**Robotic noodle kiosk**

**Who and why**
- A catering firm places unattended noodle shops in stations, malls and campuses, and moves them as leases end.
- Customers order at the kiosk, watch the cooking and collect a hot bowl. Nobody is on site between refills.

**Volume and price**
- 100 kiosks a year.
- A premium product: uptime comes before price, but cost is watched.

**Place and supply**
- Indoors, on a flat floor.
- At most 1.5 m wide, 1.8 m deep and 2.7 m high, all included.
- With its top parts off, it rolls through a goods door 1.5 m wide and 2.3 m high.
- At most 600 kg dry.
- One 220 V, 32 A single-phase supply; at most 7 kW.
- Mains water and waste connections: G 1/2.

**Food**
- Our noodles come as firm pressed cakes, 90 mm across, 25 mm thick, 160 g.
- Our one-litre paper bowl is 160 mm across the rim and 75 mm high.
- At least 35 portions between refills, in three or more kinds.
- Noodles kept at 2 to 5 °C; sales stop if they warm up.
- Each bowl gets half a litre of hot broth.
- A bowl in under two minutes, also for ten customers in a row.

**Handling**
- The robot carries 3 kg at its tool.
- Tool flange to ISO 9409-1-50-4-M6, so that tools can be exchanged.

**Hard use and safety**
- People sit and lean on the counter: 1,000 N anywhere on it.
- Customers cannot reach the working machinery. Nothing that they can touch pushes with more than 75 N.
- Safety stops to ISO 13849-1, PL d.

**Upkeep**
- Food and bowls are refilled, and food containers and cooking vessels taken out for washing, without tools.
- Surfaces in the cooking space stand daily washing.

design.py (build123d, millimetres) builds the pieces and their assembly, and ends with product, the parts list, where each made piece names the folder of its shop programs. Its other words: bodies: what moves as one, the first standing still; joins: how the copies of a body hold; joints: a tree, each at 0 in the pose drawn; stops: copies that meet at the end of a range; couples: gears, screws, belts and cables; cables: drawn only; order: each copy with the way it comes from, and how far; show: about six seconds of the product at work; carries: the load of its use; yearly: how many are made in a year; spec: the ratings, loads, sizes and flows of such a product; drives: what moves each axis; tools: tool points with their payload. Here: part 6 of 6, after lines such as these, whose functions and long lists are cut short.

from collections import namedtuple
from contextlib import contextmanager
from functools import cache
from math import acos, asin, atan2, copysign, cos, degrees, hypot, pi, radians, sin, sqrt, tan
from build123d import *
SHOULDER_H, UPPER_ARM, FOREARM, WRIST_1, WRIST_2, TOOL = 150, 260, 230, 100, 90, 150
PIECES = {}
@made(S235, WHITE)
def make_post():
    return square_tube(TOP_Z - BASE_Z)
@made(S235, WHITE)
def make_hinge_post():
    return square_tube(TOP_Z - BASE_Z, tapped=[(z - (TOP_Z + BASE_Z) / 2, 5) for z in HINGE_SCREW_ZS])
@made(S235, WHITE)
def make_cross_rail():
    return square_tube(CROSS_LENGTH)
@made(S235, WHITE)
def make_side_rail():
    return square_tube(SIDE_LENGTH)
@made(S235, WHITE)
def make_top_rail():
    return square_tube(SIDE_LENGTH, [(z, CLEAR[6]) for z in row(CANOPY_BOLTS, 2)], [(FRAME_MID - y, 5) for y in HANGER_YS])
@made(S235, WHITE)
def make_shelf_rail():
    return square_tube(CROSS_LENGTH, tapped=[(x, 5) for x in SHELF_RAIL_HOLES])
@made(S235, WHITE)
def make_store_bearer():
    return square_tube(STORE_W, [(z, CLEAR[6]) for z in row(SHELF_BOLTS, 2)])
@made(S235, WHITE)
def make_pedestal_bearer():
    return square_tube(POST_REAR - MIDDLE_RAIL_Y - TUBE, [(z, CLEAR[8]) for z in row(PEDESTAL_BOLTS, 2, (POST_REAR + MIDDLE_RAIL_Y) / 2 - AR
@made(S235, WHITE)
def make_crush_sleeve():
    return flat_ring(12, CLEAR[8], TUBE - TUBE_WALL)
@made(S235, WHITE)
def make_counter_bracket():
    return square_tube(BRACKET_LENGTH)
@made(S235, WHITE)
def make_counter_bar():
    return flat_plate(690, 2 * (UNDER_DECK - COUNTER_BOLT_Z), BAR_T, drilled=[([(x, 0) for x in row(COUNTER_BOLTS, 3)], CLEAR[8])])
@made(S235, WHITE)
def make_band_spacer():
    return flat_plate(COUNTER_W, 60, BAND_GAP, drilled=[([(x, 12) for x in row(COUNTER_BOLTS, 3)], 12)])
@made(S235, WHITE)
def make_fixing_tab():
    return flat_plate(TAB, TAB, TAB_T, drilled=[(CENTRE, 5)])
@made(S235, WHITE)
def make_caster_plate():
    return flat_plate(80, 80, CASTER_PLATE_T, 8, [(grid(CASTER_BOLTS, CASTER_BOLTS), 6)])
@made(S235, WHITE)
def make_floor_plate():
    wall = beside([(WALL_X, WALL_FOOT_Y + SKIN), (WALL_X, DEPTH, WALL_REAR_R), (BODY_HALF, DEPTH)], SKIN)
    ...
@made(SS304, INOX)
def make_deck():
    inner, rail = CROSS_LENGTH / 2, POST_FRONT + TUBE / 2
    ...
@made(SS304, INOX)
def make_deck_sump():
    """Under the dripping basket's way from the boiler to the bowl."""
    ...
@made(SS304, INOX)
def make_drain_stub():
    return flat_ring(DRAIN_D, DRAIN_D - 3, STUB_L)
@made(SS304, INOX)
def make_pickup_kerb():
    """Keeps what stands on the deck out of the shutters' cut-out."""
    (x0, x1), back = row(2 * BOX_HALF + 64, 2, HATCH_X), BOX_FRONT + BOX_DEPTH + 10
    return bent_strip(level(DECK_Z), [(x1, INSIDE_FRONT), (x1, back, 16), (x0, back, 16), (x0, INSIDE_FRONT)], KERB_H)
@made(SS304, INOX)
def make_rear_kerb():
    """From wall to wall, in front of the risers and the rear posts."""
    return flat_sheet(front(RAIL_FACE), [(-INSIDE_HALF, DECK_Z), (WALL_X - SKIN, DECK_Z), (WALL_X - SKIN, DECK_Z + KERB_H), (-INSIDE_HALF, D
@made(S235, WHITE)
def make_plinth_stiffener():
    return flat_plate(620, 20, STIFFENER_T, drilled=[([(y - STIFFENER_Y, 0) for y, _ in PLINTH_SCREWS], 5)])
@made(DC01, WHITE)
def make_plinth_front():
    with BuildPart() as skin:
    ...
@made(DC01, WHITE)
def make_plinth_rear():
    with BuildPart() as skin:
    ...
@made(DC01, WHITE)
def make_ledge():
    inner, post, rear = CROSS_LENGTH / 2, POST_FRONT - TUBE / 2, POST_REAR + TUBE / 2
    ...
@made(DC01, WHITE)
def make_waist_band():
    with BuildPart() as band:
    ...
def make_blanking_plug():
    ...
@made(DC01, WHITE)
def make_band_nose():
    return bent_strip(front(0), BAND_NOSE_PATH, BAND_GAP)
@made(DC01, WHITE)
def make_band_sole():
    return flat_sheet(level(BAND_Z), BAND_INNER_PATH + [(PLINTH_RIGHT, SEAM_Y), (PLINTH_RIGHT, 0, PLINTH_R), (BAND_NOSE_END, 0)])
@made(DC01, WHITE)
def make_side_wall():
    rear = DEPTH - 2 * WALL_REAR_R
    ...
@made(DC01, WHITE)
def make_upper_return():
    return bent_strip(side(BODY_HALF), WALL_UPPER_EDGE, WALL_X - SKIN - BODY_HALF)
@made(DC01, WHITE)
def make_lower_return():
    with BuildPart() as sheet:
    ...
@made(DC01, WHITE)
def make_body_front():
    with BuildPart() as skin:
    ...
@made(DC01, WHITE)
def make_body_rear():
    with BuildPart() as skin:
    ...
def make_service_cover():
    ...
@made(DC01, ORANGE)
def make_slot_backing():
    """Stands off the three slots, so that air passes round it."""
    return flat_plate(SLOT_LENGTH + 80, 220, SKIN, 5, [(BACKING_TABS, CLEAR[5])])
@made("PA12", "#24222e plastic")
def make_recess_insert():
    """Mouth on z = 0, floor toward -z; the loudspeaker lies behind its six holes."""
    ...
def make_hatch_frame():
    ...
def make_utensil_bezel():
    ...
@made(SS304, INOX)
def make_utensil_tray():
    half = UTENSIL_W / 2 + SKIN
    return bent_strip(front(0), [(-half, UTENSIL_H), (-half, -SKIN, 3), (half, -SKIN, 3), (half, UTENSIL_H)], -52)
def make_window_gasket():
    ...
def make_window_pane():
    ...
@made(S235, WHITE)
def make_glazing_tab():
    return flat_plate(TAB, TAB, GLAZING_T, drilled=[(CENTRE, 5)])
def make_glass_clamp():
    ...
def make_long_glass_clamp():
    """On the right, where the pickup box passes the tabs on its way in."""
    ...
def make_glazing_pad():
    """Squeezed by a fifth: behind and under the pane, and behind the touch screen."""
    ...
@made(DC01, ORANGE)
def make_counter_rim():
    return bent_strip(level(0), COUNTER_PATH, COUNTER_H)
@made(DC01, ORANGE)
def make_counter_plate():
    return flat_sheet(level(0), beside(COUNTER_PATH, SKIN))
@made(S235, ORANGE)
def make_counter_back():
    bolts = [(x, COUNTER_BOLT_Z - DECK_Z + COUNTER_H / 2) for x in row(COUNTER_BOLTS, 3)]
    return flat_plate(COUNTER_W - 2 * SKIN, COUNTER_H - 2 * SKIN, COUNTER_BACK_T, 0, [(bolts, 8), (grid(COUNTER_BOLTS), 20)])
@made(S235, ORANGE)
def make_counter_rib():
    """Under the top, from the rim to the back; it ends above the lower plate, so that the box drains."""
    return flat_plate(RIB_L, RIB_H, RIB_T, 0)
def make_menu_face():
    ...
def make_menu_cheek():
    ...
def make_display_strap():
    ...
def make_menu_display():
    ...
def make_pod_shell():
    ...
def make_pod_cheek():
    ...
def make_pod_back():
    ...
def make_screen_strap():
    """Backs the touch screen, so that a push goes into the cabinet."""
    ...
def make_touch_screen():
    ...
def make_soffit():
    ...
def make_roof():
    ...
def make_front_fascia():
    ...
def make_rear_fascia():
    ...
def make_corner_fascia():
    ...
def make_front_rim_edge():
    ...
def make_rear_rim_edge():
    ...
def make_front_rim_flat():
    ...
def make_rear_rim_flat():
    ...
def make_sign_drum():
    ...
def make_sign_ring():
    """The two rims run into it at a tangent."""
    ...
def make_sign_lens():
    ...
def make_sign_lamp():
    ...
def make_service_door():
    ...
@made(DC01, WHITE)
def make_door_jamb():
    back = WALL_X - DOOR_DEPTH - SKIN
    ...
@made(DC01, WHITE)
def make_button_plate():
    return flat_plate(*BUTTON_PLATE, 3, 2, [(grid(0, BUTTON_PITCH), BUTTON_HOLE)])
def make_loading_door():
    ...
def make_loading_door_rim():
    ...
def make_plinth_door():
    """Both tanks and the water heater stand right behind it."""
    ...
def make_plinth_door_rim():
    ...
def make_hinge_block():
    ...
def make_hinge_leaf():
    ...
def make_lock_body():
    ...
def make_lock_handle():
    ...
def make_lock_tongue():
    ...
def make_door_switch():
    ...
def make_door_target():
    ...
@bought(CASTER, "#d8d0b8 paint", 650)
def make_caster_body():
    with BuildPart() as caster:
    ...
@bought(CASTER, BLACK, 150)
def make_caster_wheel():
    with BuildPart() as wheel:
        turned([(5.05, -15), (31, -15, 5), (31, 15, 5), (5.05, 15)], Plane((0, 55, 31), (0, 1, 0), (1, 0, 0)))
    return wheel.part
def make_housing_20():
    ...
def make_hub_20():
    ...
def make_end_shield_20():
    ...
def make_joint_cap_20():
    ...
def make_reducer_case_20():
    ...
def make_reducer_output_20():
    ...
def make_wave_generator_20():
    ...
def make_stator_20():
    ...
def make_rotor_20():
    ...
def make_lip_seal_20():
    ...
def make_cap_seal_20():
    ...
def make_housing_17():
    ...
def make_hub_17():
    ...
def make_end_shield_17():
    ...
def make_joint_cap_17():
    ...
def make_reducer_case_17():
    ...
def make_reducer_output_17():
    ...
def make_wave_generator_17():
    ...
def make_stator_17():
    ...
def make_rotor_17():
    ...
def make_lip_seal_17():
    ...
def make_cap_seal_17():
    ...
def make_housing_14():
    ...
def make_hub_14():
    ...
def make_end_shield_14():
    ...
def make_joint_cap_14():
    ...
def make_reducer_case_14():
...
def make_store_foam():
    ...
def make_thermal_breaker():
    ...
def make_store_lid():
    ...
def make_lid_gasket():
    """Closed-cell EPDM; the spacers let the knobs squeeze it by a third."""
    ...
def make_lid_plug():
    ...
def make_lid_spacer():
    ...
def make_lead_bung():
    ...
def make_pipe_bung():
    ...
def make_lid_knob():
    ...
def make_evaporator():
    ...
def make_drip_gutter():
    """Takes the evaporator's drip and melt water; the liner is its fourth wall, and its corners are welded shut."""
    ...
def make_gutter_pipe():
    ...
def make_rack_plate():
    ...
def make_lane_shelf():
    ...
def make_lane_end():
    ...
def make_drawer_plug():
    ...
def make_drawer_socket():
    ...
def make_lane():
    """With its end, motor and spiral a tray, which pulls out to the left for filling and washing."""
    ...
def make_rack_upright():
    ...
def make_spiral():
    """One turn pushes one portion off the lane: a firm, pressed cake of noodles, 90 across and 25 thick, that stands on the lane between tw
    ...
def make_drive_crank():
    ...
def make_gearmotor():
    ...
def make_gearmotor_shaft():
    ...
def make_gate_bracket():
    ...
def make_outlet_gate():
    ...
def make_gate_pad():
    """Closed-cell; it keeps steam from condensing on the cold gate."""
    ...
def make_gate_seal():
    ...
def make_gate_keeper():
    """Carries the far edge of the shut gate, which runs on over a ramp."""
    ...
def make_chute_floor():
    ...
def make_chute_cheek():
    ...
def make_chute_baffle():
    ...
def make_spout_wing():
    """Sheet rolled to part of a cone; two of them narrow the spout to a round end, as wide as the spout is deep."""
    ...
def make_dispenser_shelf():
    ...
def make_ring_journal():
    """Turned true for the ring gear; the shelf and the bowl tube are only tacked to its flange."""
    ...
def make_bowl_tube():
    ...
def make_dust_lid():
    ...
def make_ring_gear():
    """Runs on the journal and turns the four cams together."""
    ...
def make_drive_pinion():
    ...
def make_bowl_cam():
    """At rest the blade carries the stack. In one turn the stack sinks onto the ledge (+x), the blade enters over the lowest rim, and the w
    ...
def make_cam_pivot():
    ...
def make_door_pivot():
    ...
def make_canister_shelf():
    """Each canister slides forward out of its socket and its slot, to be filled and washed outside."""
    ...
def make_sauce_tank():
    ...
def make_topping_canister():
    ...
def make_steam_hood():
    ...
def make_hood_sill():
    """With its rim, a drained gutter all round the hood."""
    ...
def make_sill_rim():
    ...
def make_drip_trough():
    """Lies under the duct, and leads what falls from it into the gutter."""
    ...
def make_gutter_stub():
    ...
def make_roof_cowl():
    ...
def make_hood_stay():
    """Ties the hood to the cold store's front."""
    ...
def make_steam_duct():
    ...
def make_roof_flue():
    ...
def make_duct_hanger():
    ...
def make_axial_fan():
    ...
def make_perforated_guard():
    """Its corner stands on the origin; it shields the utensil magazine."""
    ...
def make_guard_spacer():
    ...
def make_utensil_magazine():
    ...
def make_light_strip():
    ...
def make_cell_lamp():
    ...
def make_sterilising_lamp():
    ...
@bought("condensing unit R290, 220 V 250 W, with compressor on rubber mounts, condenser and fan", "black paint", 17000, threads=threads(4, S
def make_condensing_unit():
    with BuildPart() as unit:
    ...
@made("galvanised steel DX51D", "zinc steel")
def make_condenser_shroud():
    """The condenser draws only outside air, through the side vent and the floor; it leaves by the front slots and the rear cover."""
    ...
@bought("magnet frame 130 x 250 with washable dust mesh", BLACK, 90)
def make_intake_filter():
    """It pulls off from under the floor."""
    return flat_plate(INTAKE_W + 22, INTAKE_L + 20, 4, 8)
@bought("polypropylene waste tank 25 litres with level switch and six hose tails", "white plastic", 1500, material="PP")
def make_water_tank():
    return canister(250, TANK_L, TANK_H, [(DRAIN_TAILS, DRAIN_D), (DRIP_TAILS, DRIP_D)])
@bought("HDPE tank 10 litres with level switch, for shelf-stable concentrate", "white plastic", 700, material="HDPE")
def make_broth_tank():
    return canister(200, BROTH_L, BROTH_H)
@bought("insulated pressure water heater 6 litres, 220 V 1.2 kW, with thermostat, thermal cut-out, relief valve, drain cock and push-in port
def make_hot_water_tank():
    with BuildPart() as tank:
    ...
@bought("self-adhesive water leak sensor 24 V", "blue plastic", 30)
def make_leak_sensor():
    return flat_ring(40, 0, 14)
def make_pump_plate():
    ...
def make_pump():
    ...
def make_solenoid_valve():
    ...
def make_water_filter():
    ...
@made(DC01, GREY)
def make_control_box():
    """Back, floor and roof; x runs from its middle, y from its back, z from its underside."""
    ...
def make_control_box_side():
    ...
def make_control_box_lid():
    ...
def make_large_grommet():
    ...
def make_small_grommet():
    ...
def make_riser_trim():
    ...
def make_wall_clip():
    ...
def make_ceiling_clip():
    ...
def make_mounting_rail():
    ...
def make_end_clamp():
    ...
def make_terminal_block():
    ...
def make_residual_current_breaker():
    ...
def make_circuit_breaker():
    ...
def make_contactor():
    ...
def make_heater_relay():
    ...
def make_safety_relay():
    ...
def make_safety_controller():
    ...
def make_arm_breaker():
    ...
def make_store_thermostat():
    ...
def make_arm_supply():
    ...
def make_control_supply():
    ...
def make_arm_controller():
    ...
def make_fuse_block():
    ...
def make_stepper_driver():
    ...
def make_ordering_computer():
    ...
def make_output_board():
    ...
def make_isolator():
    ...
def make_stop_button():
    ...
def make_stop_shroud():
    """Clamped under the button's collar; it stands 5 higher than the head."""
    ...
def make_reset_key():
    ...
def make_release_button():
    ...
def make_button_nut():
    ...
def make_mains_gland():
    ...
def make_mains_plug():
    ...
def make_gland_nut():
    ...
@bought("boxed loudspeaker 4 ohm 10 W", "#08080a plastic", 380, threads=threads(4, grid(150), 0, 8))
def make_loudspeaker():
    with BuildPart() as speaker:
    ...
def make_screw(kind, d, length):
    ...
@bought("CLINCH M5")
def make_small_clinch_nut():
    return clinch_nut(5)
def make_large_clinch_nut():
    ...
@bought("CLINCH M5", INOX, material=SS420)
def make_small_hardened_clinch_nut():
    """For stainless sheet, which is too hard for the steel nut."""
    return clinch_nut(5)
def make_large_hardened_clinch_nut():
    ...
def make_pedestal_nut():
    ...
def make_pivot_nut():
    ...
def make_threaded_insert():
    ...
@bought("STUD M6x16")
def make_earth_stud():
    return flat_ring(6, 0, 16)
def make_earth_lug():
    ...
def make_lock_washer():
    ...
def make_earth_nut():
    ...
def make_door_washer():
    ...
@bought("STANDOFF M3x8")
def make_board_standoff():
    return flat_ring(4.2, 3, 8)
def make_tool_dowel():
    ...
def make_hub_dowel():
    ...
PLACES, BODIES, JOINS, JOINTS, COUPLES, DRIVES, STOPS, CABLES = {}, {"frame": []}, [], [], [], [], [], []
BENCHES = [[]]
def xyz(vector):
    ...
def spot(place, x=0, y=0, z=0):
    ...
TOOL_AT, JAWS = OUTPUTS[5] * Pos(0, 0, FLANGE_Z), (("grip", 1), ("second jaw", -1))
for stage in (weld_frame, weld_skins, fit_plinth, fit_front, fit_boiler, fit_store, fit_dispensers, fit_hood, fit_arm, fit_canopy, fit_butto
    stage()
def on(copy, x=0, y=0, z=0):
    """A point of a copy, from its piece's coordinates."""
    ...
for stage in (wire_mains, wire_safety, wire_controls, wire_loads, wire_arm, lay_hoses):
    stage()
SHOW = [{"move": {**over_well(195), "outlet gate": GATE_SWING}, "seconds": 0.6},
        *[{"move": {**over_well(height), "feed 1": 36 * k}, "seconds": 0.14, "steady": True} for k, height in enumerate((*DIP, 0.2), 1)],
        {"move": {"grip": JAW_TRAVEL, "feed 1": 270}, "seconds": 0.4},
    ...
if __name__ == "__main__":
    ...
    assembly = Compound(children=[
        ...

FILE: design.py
        *[place * make_control_box_side() for place in PLACES["Control box side"]],  # Control box side
        *[place * make_large_grommet() for place in PLACES["Large grommet"]],  # Large grommet
        *[place * make_lock_washer() for place in PLACES["Lock washer"]],  # Lock washer
        *[place * make_earth_lug() for place in PLACES["Earth lug"]],  # Earth lug
        *[place * make_earth_nut() for place in PLACES["Earth nut"]],  # Earth nut
        *[place * make_axial_fan() for place in PLACES["Axial fan"]],  # Axial fan
        *[place * make_mounting_rail() for place in PLACES["Mounting rail"]],  # Mounting rail
        *[place * make_end_clamp() for place in PLACES["End clamp"]],  # End clamp
        *[place * make_terminal_block() for place in PLACES["Terminal block"]],  # Terminal block
        *[place * make_residual_current_breaker() for place in PLACES["Residual current breaker"]],  # Residual current breaker
        *[place * make_circuit_breaker() for place in PLACES["Circuit breaker"]],  # Circuit breaker
        *[place * make_contactor() for place in PLACES["Contactor"]],  # Contactor
        *[place * make_heater_relay() for place in PLACES["Heater relay"]],  # Heater relay
        *[place * make_arm_breaker() for place in PLACES["Arm breaker"]],  # Arm breaker
        *[place * make_safety_relay() for place in PLACES["Safety relay"]],  # Safety relay
        *[place * make_fuse_block() for place in PLACES["Fuse block"]],  # Fuse block
        *[place * make_arm_supply() for place in PLACES["Arm supply"]],  # Arm supply
        *[place * make_control_supply() for place in PLACES["Control supply"]],  # Control supply
        *[place * make_arm_controller() for place in PLACES["Arm controller"]],  # Arm controller
        *[place * make_safety_controller() for place in PLACES["Safety controller"]],  # Safety controller
        *[place * make_stepper_driver() for place in PLACES["Stepper driver"]],  # Stepper driver
        *[place * make_ordering_computer() for place in PLACES["Ordering computer"]],  # Ordering computer
        *[place * make_store_thermostat() for place in PLACES["Store thermostat"]],  # Store thermostat
        *[place * make_output_board() for place in PLACES["Output board"]],  # Output board
        *[place * make_screw("Button", 3, 6) for place in PLACES["Button screw M3x6"]],  # Button screw M3x6
        *[place * make_control_box_lid() for place in PLACES["Control box lid"]],  # Control box lid
        *[place * make_pump_plate() for place in PLACES["Pump plate"]],  # Pump plate
        *[place * make_pump() for place in PLACES["Pump"]],  # Pump
        *[place * make_solenoid_valve() for place in PLACES["Solenoid valve"]],  # Solenoid valve
        *[place * make_water_filter() for place in PLACES["Water filter"]],  # Water filter
        *[place * make_isolator() for place in PLACES["Isolator"]],  # Isolator
        *[place * make_mains_gland() for place in PLACES["Mains gland"]],  # Mains gland
        *[place * make_gland_nut() for place in PLACES["Gland nut"]],  # Gland nut
        *[place * make_stop_button() for place in PLACES["Stop button"]],  # Stop button
        *[place * make_button_nut() for place in PLACES["Button nut"]],  # Button nut
        *[place * make_bulkhead_fitting() for place in PLACES["Bulkhead fitting"]],  # Bulkhead fitting
        *[place * make_back_nut() for place in PLACES["Back nut"]],  # Back nut
        *[place * make_small_grommet() for place in PLACES["Small grommet"]],  # Small grommet
        *[place * make_riser_trim() for place in PLACES["Riser trim"]],  # Riser trim
        *[place * make_wall_clip() for place in PLACES["Wall clip"]],  # Wall clip
        *[place * make_ceiling_clip() for place in PLACES["Ceiling clip"]],  # Ceiling clip
        *[place * make_blanking_plug() for place in PLACES["Blanking plug"]],  # Blanking plug
        *[place * make_hatch_frame() for place in PLACES["Hatch frame"]],  # Hatch frame
        *[place * make_utensil_bezel() for place in PLACES["Utensil bezel"]],  # Utensil bezel
        *[place * make_screw("Button", 4, 6) for place in PLACES["Button screw M4x6"]],  # Button screw M4x6
        *[place * make_menu_face() for place in PLACES["Menu face"]],  # Menu face
        *[place * make_menu_cheek() for place in PLACES["Menu cheek"]],  # Menu cheek
        *[place * make_display_strap() for place in PLACES["Display strap"]],  # Display strap
        *[place * make_menu_display() for place in PLACES["Menu display"]],  # Menu display
        *[place * make_pod_back() for place in PLACES["Pod back"]],  # Pod back
        *[place * make_screen_strap() for place in PLACES["Screen strap"]],  # Screen strap
        *[place * make_glazing_pad() for place in PLACES["Glazing pad"]],  # Glazing pad
        *[place * make_pod_shell() for place in PLACES["Pod shell"]],  # Pod shell
        *[place * make_pod_cheek() for place in PLACES["Pod cheek"]],  # Pod cheek
        *[place * make_touch_screen() for place in PLACES["Touch screen"]],  # Touch screen
        *[place * make_pickup_floor() for place in PLACES["Pickup floor"]],  # Pickup floor
        *[place * make_switch_lug() for place in PLACES["Switch lug"]],  # Switch lug
        *[place * make_door_switch() for place in PLACES["Door switch"]],  # Door switch
        *[place * make_pickup_wall() for place in PLACES["Pickup wall"]],  # Pickup wall
        *[place * make_pickup_hood() for place in PLACES["Pickup hood"]],  # Pickup hood
        *[place * make_box_lug() for place in PLACES["Box lug"]],  # Box lug
        *[place * make_bowl_sensor() for place in PLACES["Bowl sensor"]],  # Bowl sensor
        *[place * make_hand_sensor() for place in PLACES["Hand sensor"]],  # Hand sensor
        *[place * make_shutter_carrier() for place in PLACES["Shutter carrier"]],  # Shutter carrier
        *[place * make_proximity_switch() for place in PLACES["Proximity switch"]],  # Proximity switch
        *[place * make_screw("Countersunk", 3, 8) for place in PLACES["Countersunk screw M3x8"]],  # Countersunk screw M3x8
        *[place * make_shutter() for place in PLACES["Shutter"]],  # Shutter
        *[place * make_safety_edge() for place in PLACES["Safety edge"]],  # Safety edge
        *[place * make_door_target() for place in PLACES["Door target"]],  # Door target
        *[place * make_lead_nut() for place in PLACES["Lead nut"]],  # Lead nut
        *[place * make_shutter_guide() for place in PLACES["Shutter guide"]],  # Shutter guide
        *[place * make_screw("Button", 3, 16) for place in PLACES["Button screw M3x16"]],  # Button screw M3x16
        *[place * make_shutter_motor() for place in PLACES["Shutter motor"]],  # Shutter motor
        *[place * make_lead_screw() for place in PLACES["Lead screw"]],  # Lead screw
        *[place * make_window_gasket() for place in PLACES["Window gasket"]],  # Window gasket
        *[place * make_window_pane() for place in PLACES["Window pane"]],  # Window pane
        *[place * make_glass_clamp() for place in PLACES["Glass clamp"]],  # Glass clamp
        *[place * make_screw("Button", 5, 12) for place in PLACES["Button screw M5x12"]],  # Button screw M5x12
        *[place * make_long_glass_clamp() for place in PLACES["Long glass clamp"]],  # Long glass clamp

        *[place * make_perforated_guard() for place in PLACES["Perforated guard"]],  # Perforated guard
        *[place * make_guard_spacer() for place in PLACES["Guard spacer"]],  # Guard spacer
        *[place * make_screw("Button", 5, 20) for place in PLACES["Button screw M5x20"]],  # Button screw M5x20
        *[place * make_light_strip() for place in PLACES["Light strip"]],  # Light strip
        *[place * make_utensil_magazine() for place in PLACES["Utensil magazine"]],  # Utensil magazine
        *[place * make_boiler_trough() for place in PLACES["Boiler trough"]],  # Boiler trough
        *[place * make_boiler_front() for place in PLACES["Boiler front"]],  # Boiler front
        *[place * make_boiler_back() for place in PLACES["Boiler back"]],  # Boiler back
        *[place * make_large_socket() for place in PLACES["Large socket"]],  # Large socket
        *[place * make_small_socket() for place in PLACES["Small socket"]],  # Small socket
        *[place * make_boiler_top() for place in PLACES["Boiler top"]],  # Boiler top
        *[place * make_well_plate() for place in PLACES["Well plate"]],  # Well plate
        *[place * make_well_collar() for place in PLACES["Well collar"]],  # Well collar
        *[place * make_drain_valve() for place in PLACES["Drain valve"]],  # Drain valve
        *[place * make_immersion_heater() for place in PLACES["Immersion heater"]],  # Immersion heater
        *[place * make_water_probe() for place in PLACES["Water probe"]],  # Water probe
        *[place * make_float_switch() for place in PLACES["Float switch"]],  # Float switch
        *[place * make_feed_fitting() for place in PLACES["Feed fitting"]],  # Feed fitting
        *[place * make_hose_tail() for place in PLACES["Hose tail"]],  # Hose tail
        *[place * make_basket_shell() for place in PLACES["Basket shell"]],  # Basket shell
        *[place * make_basket_floor() for place in PLACES["Basket floor"]],  # Basket floor
        *[place * make_basket_ring() for place in PLACES["Basket ring"]],  # Basket ring
        *[place * make_bowl_seat() for place in PLACES["Bowl seat"]],  # Bowl seat
        *[place * make_bowl() for place in PLACES["Bowl"]],  # Bowl
        *[place * make_spout_fitting() for place in PLACES["Spout fitting"]],  # Spout fitting
        *[place * make_broth_spout() for place in PLACES["Broth spout"]],  # Broth spout
        *[place * make_spout_union() for place in PLACES["Spout union"]],  # Spout union
        *[place * make_store_base() for place in PLACES["Store base"]],  # Store base
        *[place * make_large_hardened_clinch_nut() for place in PLACES["Large hardened clinch nut"]],  # Large hardened clinch nut
        *[place * make_outlet_sleeve() for place in PLACES["Outlet sleeve"]],  # Outlet sleeve
        *[place * make_liner_base() for place in PLACES["Liner base"]],  # Liner base
        *[place * make_drip_gutter() for place in PLACES["Drip gutter"]],  # Drip gutter
        *[place * make_liner_front() for place in PLACES["Liner front"]],  # Liner front
        *[place * make_store_front() for place in PLACES["Store front"]],  # Store front
        *[place * make_store_foam() for place in PLACES["Store foam"]],  # Store foam
        *[place * make_thermal_breaker() for place in PLACES["Thermal breaker"]],  # Thermal breaker
        *[place * make_threaded_insert() for place in PLACES["Threaded insert"]],  # Threaded insert
        *[place * make_lead_bung() for place in PLACES["Lead bung"]],  # Lead bung
        *[place * make_pipe_bung() for place in PLACES["Pipe bung"]],  # Pipe bung
        *[place * make_evaporator() for place in PLACES["Evaporator"]],  # Evaporator
        *[place * make_gutter_pipe() for place in PLACES["Gutter pipe"]],  # Gutter pipe
        *[place * make_rack_plate() for place in PLACES["Rack plate"]],  # Rack plate
        *[place * make_lane_shelf() for place in PLACES["Lane shelf"]],  # Lane shelf
        *[place * make_rack_upright() for place in PLACES["Rack upright"]],  # Rack upright
        *[place * make_drawer_socket() for place in PLACES["Drawer socket"]],  # Drawer socket
        *[place * make_screw("Button", 3, 8) for place in PLACES["Button screw M3x8"]],  # Button screw M3x8
        *[place * make_store_lid() for place in PLACES["Store lid"]],  # Store lid
        *[place * make_lid_gasket() for place in PLACES["Lid gasket"]],  # Lid gasket
        *[place * make_lid_plug() for place in PLACES["Lid plug"]],  # Lid plug
        *[place * make_lid_spacer() for place in PLACES["Lid spacer"]],  # Lid spacer
        *[place * make_lid_knob() for place in PLACES["Lid knob"]],  # Lid knob
        *[place * make_gate_seal() for place in PLACES["Gate seal"]],  # Gate seal
        *[place * make_gate_bracket() for place in PLACES["Gate bracket"]],  # Gate bracket
        *[place * make_screw("Cap", 5, 10) for place in PLACES["Cap screw M5x10"]],  # Cap screw M5x10
        *[place * make_gearmotor() for place in PLACES["Gearmotor"]],  # Gearmotor
        *[place * make_gearmotor_shaft() for place in PLACES["Gearmotor shaft"]],  # Gearmotor shaft
        *[place * make_outlet_gate() for place in PLACES["Outlet gate"]],  # Outlet gate
        *[place * make_drive_crank() for place in PLACES["Drive crank"]],  # Drive crank
        *[place * make_gate_pad() for place in PLACES["Gate pad"]],  # Gate pad
        *[place * make_screw("Set", 4, 6) for place in PLACES["Set screw M4x6"]],  # Set screw M4x6
        *[place * make_gate_keeper() for place in PLACES["Gate keeper"]],  # Gate keeper
        *[place * make_screw("Button", 5, 16) for place in PLACES["Button screw M5x16"]],  # Button screw M5x16
        *[place * make_screw("Cap", 6, 10) for place in PLACES["Cap screw M6x10"]],  # Cap screw M6x10
        *[place * make_lane() for place in PLACES["Lane"]],  # Lane
        *[place * make_lane_end() for place in PLACES["Lane end"]],  # Lane end
        *[place * make_drawer_plug() for place in PLACES["Drawer plug"]],  # Drawer plug
        *[place * make_spiral() for place in PLACES["Spiral"]],  # Spiral
        *[place * make_chute_floor() for place in PLACES["Chute floor"]],  # Chute floor
        *[place * make_chute_cheek() for place in PLACES["Chute cheek"]],  # Chute cheek
        *[place * make_chute_baffle() for place in PLACES["Chute baffle"]],  # Chute baffle
        *[place * make_spout_wing() for place in PLACES["Spout wing"]],  # Spout wing
        *[place * make_canister_shelf() for place in PLACES["Canister shelf"]],  # Canister shelf
        *[place * make_sauce_tank() for place in PLACES["Sauce tank"]],  # Sauce tank
        *[place * make_topping_canister() for place in PLACES["Topping canister"]],  # Topping canister
        *[place * make_dispenser_shelf() for place in PLACES["Dispenser shelf"]],  # Dispenser shelf
        *[place * make_ring_journal() for place in PLACES["Ring journal"]],  # Ring journal
        *[place * make_bowl_tube() for place in PLACES["Bowl tube"]],  # Bowl tube
        *[place * make_ring_gear() for place in PLACES["Ring gear"]],  # Ring gear
        *[place * make_drive_pinion() for place in PLACES["Drive pinion"]],  # Drive pinion
        *[place * make_bowl_cam() for place in PLACES["Bowl cam"]],  # Bowl cam
        *[place * make_cam_pivot() for place in PLACES["Cam pivot"]],  # Cam pivot
        *[place * make_pivot_nut() for place in PLACES["Pivot nut"]],  # Pivot nut
        *[place * make_bowl_stack() for place in PLACES["Bowl stack"]],  # Bowl stack
        *[place * make_dust_lid() for place in PLACES["Dust lid"]],  # Dust lid
        *[place * make_steam_hood() for place in PLACES["Steam hood"]],  # Steam hood
        *[place * make_hood_sill() for place in PLACES["Hood sill"]],  # Hood sill
        *[place * make_sill_rim() for place in PLACES["Sill rim"]],  # Sill rim
        *[place * make_drip_trough() for place in PLACES["Drip trough"]],  # Drip trough
        *[place * make_gutter_stub() for place in PLACES["Gutter stub"]],  # Gutter stub
        *[place * make_steam_duct() for place in PLACES["Steam duct"]],  # Steam duct
        *[place * make_hood_stay() for place in PLACES["Hood stay"]],  # Hood stay
        *[place * make_duct_hanger() for place in PLACES["Duct hanger"]],  # Duct hanger
        *[place * make_screw("Button", 4, 10) for place in PLACES["Button screw M4x10"]],  # Button screw M4x10
        *[place * make_pedestal_foot() for place in PLACES["Pedestal foot"]],  # Pedestal foot
        *[place * make_pedestal_column() for place in PLACES["Pedestal column"]],  # Pedestal column
        *[place * make_pedestal_top() for place in PLACES["Pedestal top"]],  # Pedestal top
        *[place * make_screw("Cap", 8, 65) for place in PLACES["Cap screw M8x65"]],  # Cap screw M8x65
        *[place * make_pedestal_nut() for place in PLACES["Pedestal nut"]],  # Pedestal nut
        *[place * make_arm_base() for place in PLACES["Arm base"]],  # Arm base
        *[place * make_housing_20() for place in PLACES["Housing 20"]],  # Housing 20
        *[place * make_bearing_outer_ring() for place in PLACES["Bearing outer ring"]],  # Bearing outer ring
        *[place * make_bearing_inner_ring() for place in PLACES["Bearing inner ring"]],  # Bearing inner ring
        *[place * make_stator_20() for place in PLACES["Stator 20"]],  # Stator 20
        *[place * make_rotor_shaft() for place in PLACES["Rotor shaft"]],  # Rotor shaft
        *[place * make_rotor_20() for place in PLACES["Rotor 20"]],  # Rotor 20
        *[place * make_end_shield_20() for place in PLACES["End shield 20"]],  # End shield 20
        *[place * make_bearing_shim() for place in PLACES["Bearing shim"]],  # Bearing shim
        *[place * make_screw("Cap", 3, 12) for place in PLACES["Cap screw M3x12"]],  # Cap screw M3x12
        *[place * make_brake_body() for place in PLACES["Brake body"]],  # Brake body
        *[place * make_brake_disc() for place in PLACES["Brake disc"]],  # Brake disc
        *[place * make_hex_standoff() for place in PLACES["Hex standoff"]],  # Hex standoff
        *[place * make_motor_encoder_ring() for place in PLACES["Motor encoder ring"]],  # Motor encoder ring
        *[place * make_reducer_case_20() for place in PLACES["Reducer case 20"]],  # Reducer case 20
        *[place * make_reducer_output_20() for place in PLACES["Reducer output 20"]],  # Reducer output 20
        *[place * make_wave_generator_20() for place in PLACES["Wave generator 20"]],  # Wave generator 20
        *[place * make_screw("Cap", 3, 20) for place in PLACES["Cap screw M3x20"]],  # Cap screw M3x20
        *[place * make_lip_seal_20() for place in PLACES["Lip seal 20"]],  # Lip seal 20
        *[place * make_hub_20() for place in PLACES["Hub 20"]],  # Hub 20
        *[place * make_hub_dowel() for place in PLACES["Hub dowel"]],  # Hub dowel
        *[place * make_wire_tube() for place in PLACES["Wire tube"]],  # Wire tube
        *[place * make_output_encoder_ring() for place in PLACES["Output encoder ring"]],  # Output encoder ring
        *[place * make_joint_driver() for place in PLACES["Joint driver"]],  # Joint driver
        *[place * make_tube_bush() for place in PLACES["Tube bush"]],  # Tube bush
        *[place * make_screw("Countersunk", 4, 12) for place in PLACES["Countersunk screw M4x12"]],  # Countersunk screw M4x12
        *[place * make_upper_arm_tube() for place in PLACES["Upper arm tube"]],  # Upper arm tube
        *[place * make_housing_17() for place in PLACES["Housing 17"]],  # Housing 17
        *[place * make_stator_17() for place in PLACES["Stator 17"]],  # Stator 17
        *[place * make_rotor_17() for place in PLACES["Rotor 17"]],  # Rotor 17
        *[place * make_end_shield_17() for place in PLACES["End shield 17"]],  # End shield 17
        *[place * make_elbow_brake_body() for place in PLACES["Elbow brake body"]],  # Elbow brake body
        *[place * make_elbow_brake_disc() for place in PLACES["Elbow brake disc"]],  # Elbow brake disc
        *[place * make_reducer_case_17() for place in PLACES["Reducer case 17"]],  # Reducer case 17
        *[place * make_reducer_output_17() for place in PLACES["Reducer output 17"]],  # Reducer output 17
        *[place * make_wave_generator_17() for place in PLACES["Wave generator 17"]],  # Wave generator 17
        *[place * make_lip_seal_17() for place in PLACES["Lip seal 17"]],  # Lip seal 17
        *[place * make_hub_17() for place in PLACES["Hub 17"]],  # Hub 17
        *[place * make_elbow() for place in PLACES["Elbow"]],  # Elbow
        *[place * make_forearm_tube() for place in PLACES["Forearm tube"]],  # Forearm tube
        *[place * make_screw("Countersunk", 3, 10) for place in PLACES["Countersunk screw M3x10"]],  # Countersunk screw M3x10
        *[place * make_housing_14() for place in PLACES["Housing 14"]],  # Housing 14
        *[place * make_stator_14() for place in PLACES["Stator 14"]],  # Stator 14
        *[place * make_rotor_14() for place in PLACES["Rotor 14"]],  # Rotor 14
        *[place * make_end_shield_14() for place in PLACES["End shield 14"]],  # End shield 14
        *[place * make_wrist_brake_body() for place in PLACES["Wrist brake body"]],  # Wrist brake body
        *[place * make_wrist_brake_disc() for place in PLACES["Wrist brake disc"]],  # Wrist brake disc
        *[place * make_reducer_case_14() for place in PLACES["Reducer case 14"]],  # Reducer case 14
        *[place * make_reducer_output_14() for place in PLACES["Reducer output 14"]],  # Reducer output 14
        *[place * make_wave_generator_14() for place in PLACES["Wave generator 14"]],  # Wave generator 14
        *[place * make_lip_seal_14() for place in PLACES["Lip seal 14"]],  # Lip seal 14
        *[place * make_collar_hub() for place in PLACES["Collar hub"]],  # Collar hub
        *[place * make_screw("Cap", 3, 16) for place in PLACES["Cap screw M3x16"]],  # Cap screw M3x16
        *[place * make_hub_14() for place in PLACES["Hub 14"]],  # Hub 14
        *[place * make_tool_flange() for place in PLACES["Tool flange"]],  # Tool flange
        *[place * make_joint_cap_20() for place in PLACES["Joint cap 20"]],  # Joint cap 20
        *[place * make_cap_seal_20() for place in PLACES["Cap seal 20"]],  # Cap seal 20
        *[place * make_joint_cap_17() for place in PLACES["Joint cap 17"]],  # Joint cap 17
        *[place * make_cap_seal_17() for place in PLACES["Cap seal 17"]],  # Cap seal 17
        *[place * make_joint_cap_14() for place in PLACES["Joint cap 14"]],  # Joint cap 14
        *[place * make_cap_seal_14() for place in PLACES["Cap seal 14"]],  # Cap seal 14
        *[place * make_tool_dowel() for place in PLACES["Tool dowel"]],  # Tool dowel
        *[place * make_gripper_body() for place in PLACES["Gripper body"]],  # Gripper body
        *[place * make_left_jaw() for place in PLACES["Left jaw"]],  # Left jaw
        *[place * make_right_jaw() for place in PLACES["Right jaw"]],  # Right jaw
        *[place * make_finger() for place in PLACES["Finger"]],  # Finger
        *[place * make_finger_pad() for place in PLACES["Finger pad"]],  # Finger pad
        *[place * make_screw("Cap", 4, 12) for place in PLACES["Cap screw M4x12"]],  # Cap screw M4x12
        *[place * make_screw("Cap", 6, 20) for place in PLACES["Cap screw M6x20"]],  # Cap screw M6x20
        *[place * make_soffit() for place in PLACES["Soffit"]],  # Soffit
        *[place * make_large_clinch_nut() for place in PLACES["Large clinch nut"]],  # Large clinch nut
        *[place * make_roof_flue() for place in PLACES["Roof flue"]],  # Roof flue
        *[place * make_front_fascia() for place in PLACES["Front fascia"]],  # Front fascia
        *[place * make_rear_fascia() for place in PLACES["Rear fascia"]],  # Rear fascia
        *[place * make_corner_fascia() for place in PLACES["Corner fascia"]],  # Corner fascia
        *[place * make_sign_drum() for place in PLACES["Sign drum"]],  # Sign drum
        *[place * make_roof() for place in PLACES["Roof"]],  # Roof
        *[place * make_front_rim_flat() for place in PLACES["Front rim flat"]],  # Front rim flat
        *[place * make_front_rim_edge() for place in PLACES["Front rim edge"]],  # Front rim edge
        *[place * make_rear_rim_flat() for place in PLACES["Rear rim flat"]],  # Rear rim flat
        *[place * make_rear_rim_edge() for place in PLACES["Rear rim edge"]],  # Rear rim edge
        *[place * make_sign_ring() for place in PLACES["Sign ring"]],  # Sign ring
        *[place * make_roof_cowl() for place in PLACES["Roof cowl"]],  # Roof cowl
        *[place * make_sign_lamp() for place in PLACES["Sign lamp"]],  # Sign lamp
        *[place * make_sign_lens() for place in PLACES["Sign lens"]],  # Sign lens
        *[place * make_cell_lamp() for place in PLACES["Cell lamp"]],  # Cell lamp
        *[place * make_sterilising_lamp() for place in PLACES["Sterilising lamp"]],  # Sterilising lamp
        *[place * make_screw("Cap", 6, 12) for place in PLACES["Cap screw M6x12"]],  # Cap screw M6x12
        *[place * make_reset_key() for place in PLACES["Reset key"]],  # Reset key
        *[place * make_release_button() for place in PLACES["Release button"]],  # Release button
        *[place * make_stop_shroud() for place in PLACES["Stop shroud"]],  # Stop shroud
        *[place * make_door_washer() for place in PLACES["Door washer"]],  # Door washer
        *[place * make_service_door() for place in PLACES["Service door"]],  # Service door
        *[place * make_door_pivot() for place in PLACES["Door pivot"]],  # Door pivot
        *[place * make_lock_body() for place in PLACES["Lock body"]],  # Lock body
        *[place * make_lock_handle() for place in PLACES["Lock handle"]],  # Lock handle
        *[place * make_lock_tongue() for place in PLACES["Lock tongue"]],  # Lock tongue
        *[place * make_loading_door() for place in PLACES["Loading door"]],  # Loading door
        *[place * make_loading_door_rim() for place in PLACES["Loading door rim"]],  # Loading door rim
        *[place * make_hinge_block() for place in PLACES["Hinge block"]],  # Hinge block
        *[place * make_hinge_leaf() for place in PLACES["Hinge leaf"]],  # Hinge leaf
        *[place * make_plinth_door() for place in PLACES["Plinth door"]],  # Plinth door
        *[place * make_plinth_door_rim() for place in PLACES["Plinth door rim"]],  # Plinth door rim
        *[place * make_service_cover() for place in PLACES["Service cover"]],  # Service cover
        *[place * make_mains_plug() for place in PLACES["Mains plug"]],  # Mains plug
    ])

product = {
    "name": "Robotic noodle kiosk",
    "yearly": 100,

    "pieces": PIECES,
    "bodies": BODIES,
    "joins": JOINS,
    "joints": JOINTS,
    "stops": STOPS,
    "couples": COUPLES,
    "drives": DRIVES,
    "tools": [{"on": "Gripper body-1", "at": xyz(spot(TOOL_AT, z=TOOL)), "payload_kg": 3}],
    # 220 V 32 A: plug, gland, isolator, terminal block, residual-current breaker; the earth goes to a stud in the control box, a stud in the frame's floor, and on in each three-core cable.
    #   Breaker 1 (25 A), heater relay: immersion heater. Breaker 2 (6 A): water heater. Breaker 4 (10 A): both supplies.
    #   Breaker 3 (4 A), store thermostat: condensing unit. It holds 2 to 5 C by the store's probe and defrosts in the off time; its alarm stops the sale.
    # 48 V 20 A, arm supply behind contactors 1 and 2, arm breaker (20 A): brake chopper, and two cores of 2.5 mm2 through the six joint drivers.
    #   Each driver (15 A peak) runs its motor, reads both encoders, and makes the 24 V for its brake; the last one also for the gripper.
    # 24 V 13 A, control supply, six fuses: computer (4 A), controller (2 A), safety relays (10 A), safety controller (2 A), box fan and cell lamp (2 A), topping chiller (2 A).
    #   Safety controller inputs: three stop circuits (the front button is in series with the rear one), two door switches, two coded shutter switches and the release button, with two channels each; two safety edges; reset key.
    #   A stop button, an open door, or both shutters not shut: the arm brakes under power, and after 0.3 s safe torque off drops in the orange lead. Safety relay 2 opens at once,
    #   which feeds the output board and the two stepper drivers: gears, spirals, gate, pumps, valves, boiler and ultraviolet lamp are dead. Only the reset key restarts.
    #   A stop button also opens safety relay 1 after that delay, and with it the contactors. With a door open, holding the release button lifts the arm's brakes, one joint at a time.
    #   Each stepper driver is enabled only while the other shutter is shut; a pressed safety edge stops its shutter, which then opens again.
    #   Board outputs, 0.5 A each: 1 bowl release, 2-3 sauces, 4-5 augers, 6 ultraviolet lamp, 7-8 signs, 9 hood fan, 10 heater relay, 11-12 pumps, 13-16 valves,
    #   17 drain valve, 18 utensil magazine, 19 light strip, 20-21 spare. Five bridges run and brake the gate motor and the feed motors.
    #   Controller inputs: four shutter end switches, bowl sensor, hand sensor, water probe, float switch, two tank levels, leak sensor, store alarm, and the gearmotors'
    #   cam switches (the four feeds in series, bowl release, gate). The safety controller reports over the bus. Computer: displays, touch screen, loudspeaker.
    "cables": CABLES,
    "order": BENCHES[0],
    "show": SHOW,
    "carries": [{"on": ["Counter plate-1"], "newtons": 1000}],
    "spec": {"grams": 450000,
             "volts": 220, "watts": 7000, "hot": {"Immersion heater-1": 100, "Hot water tank-1": 85},
             "mates": [["Bulkhead fitting-1", "G1/2"], ["Bulkhead fitting-2", "G1/2"], ["Tool flange-1", "PCD 50"]],
             "flows": [{"of": "water", "bar": 1, "in": xyz(on("Broth spout-1", z=3 - SPOUT_TAIL)), "out": xyz(on("Broth spout-1", 0, 2 * SPOUT_R, SPOUT_H - SPOUT_DROP + 3)), "bore": 6}]},
}
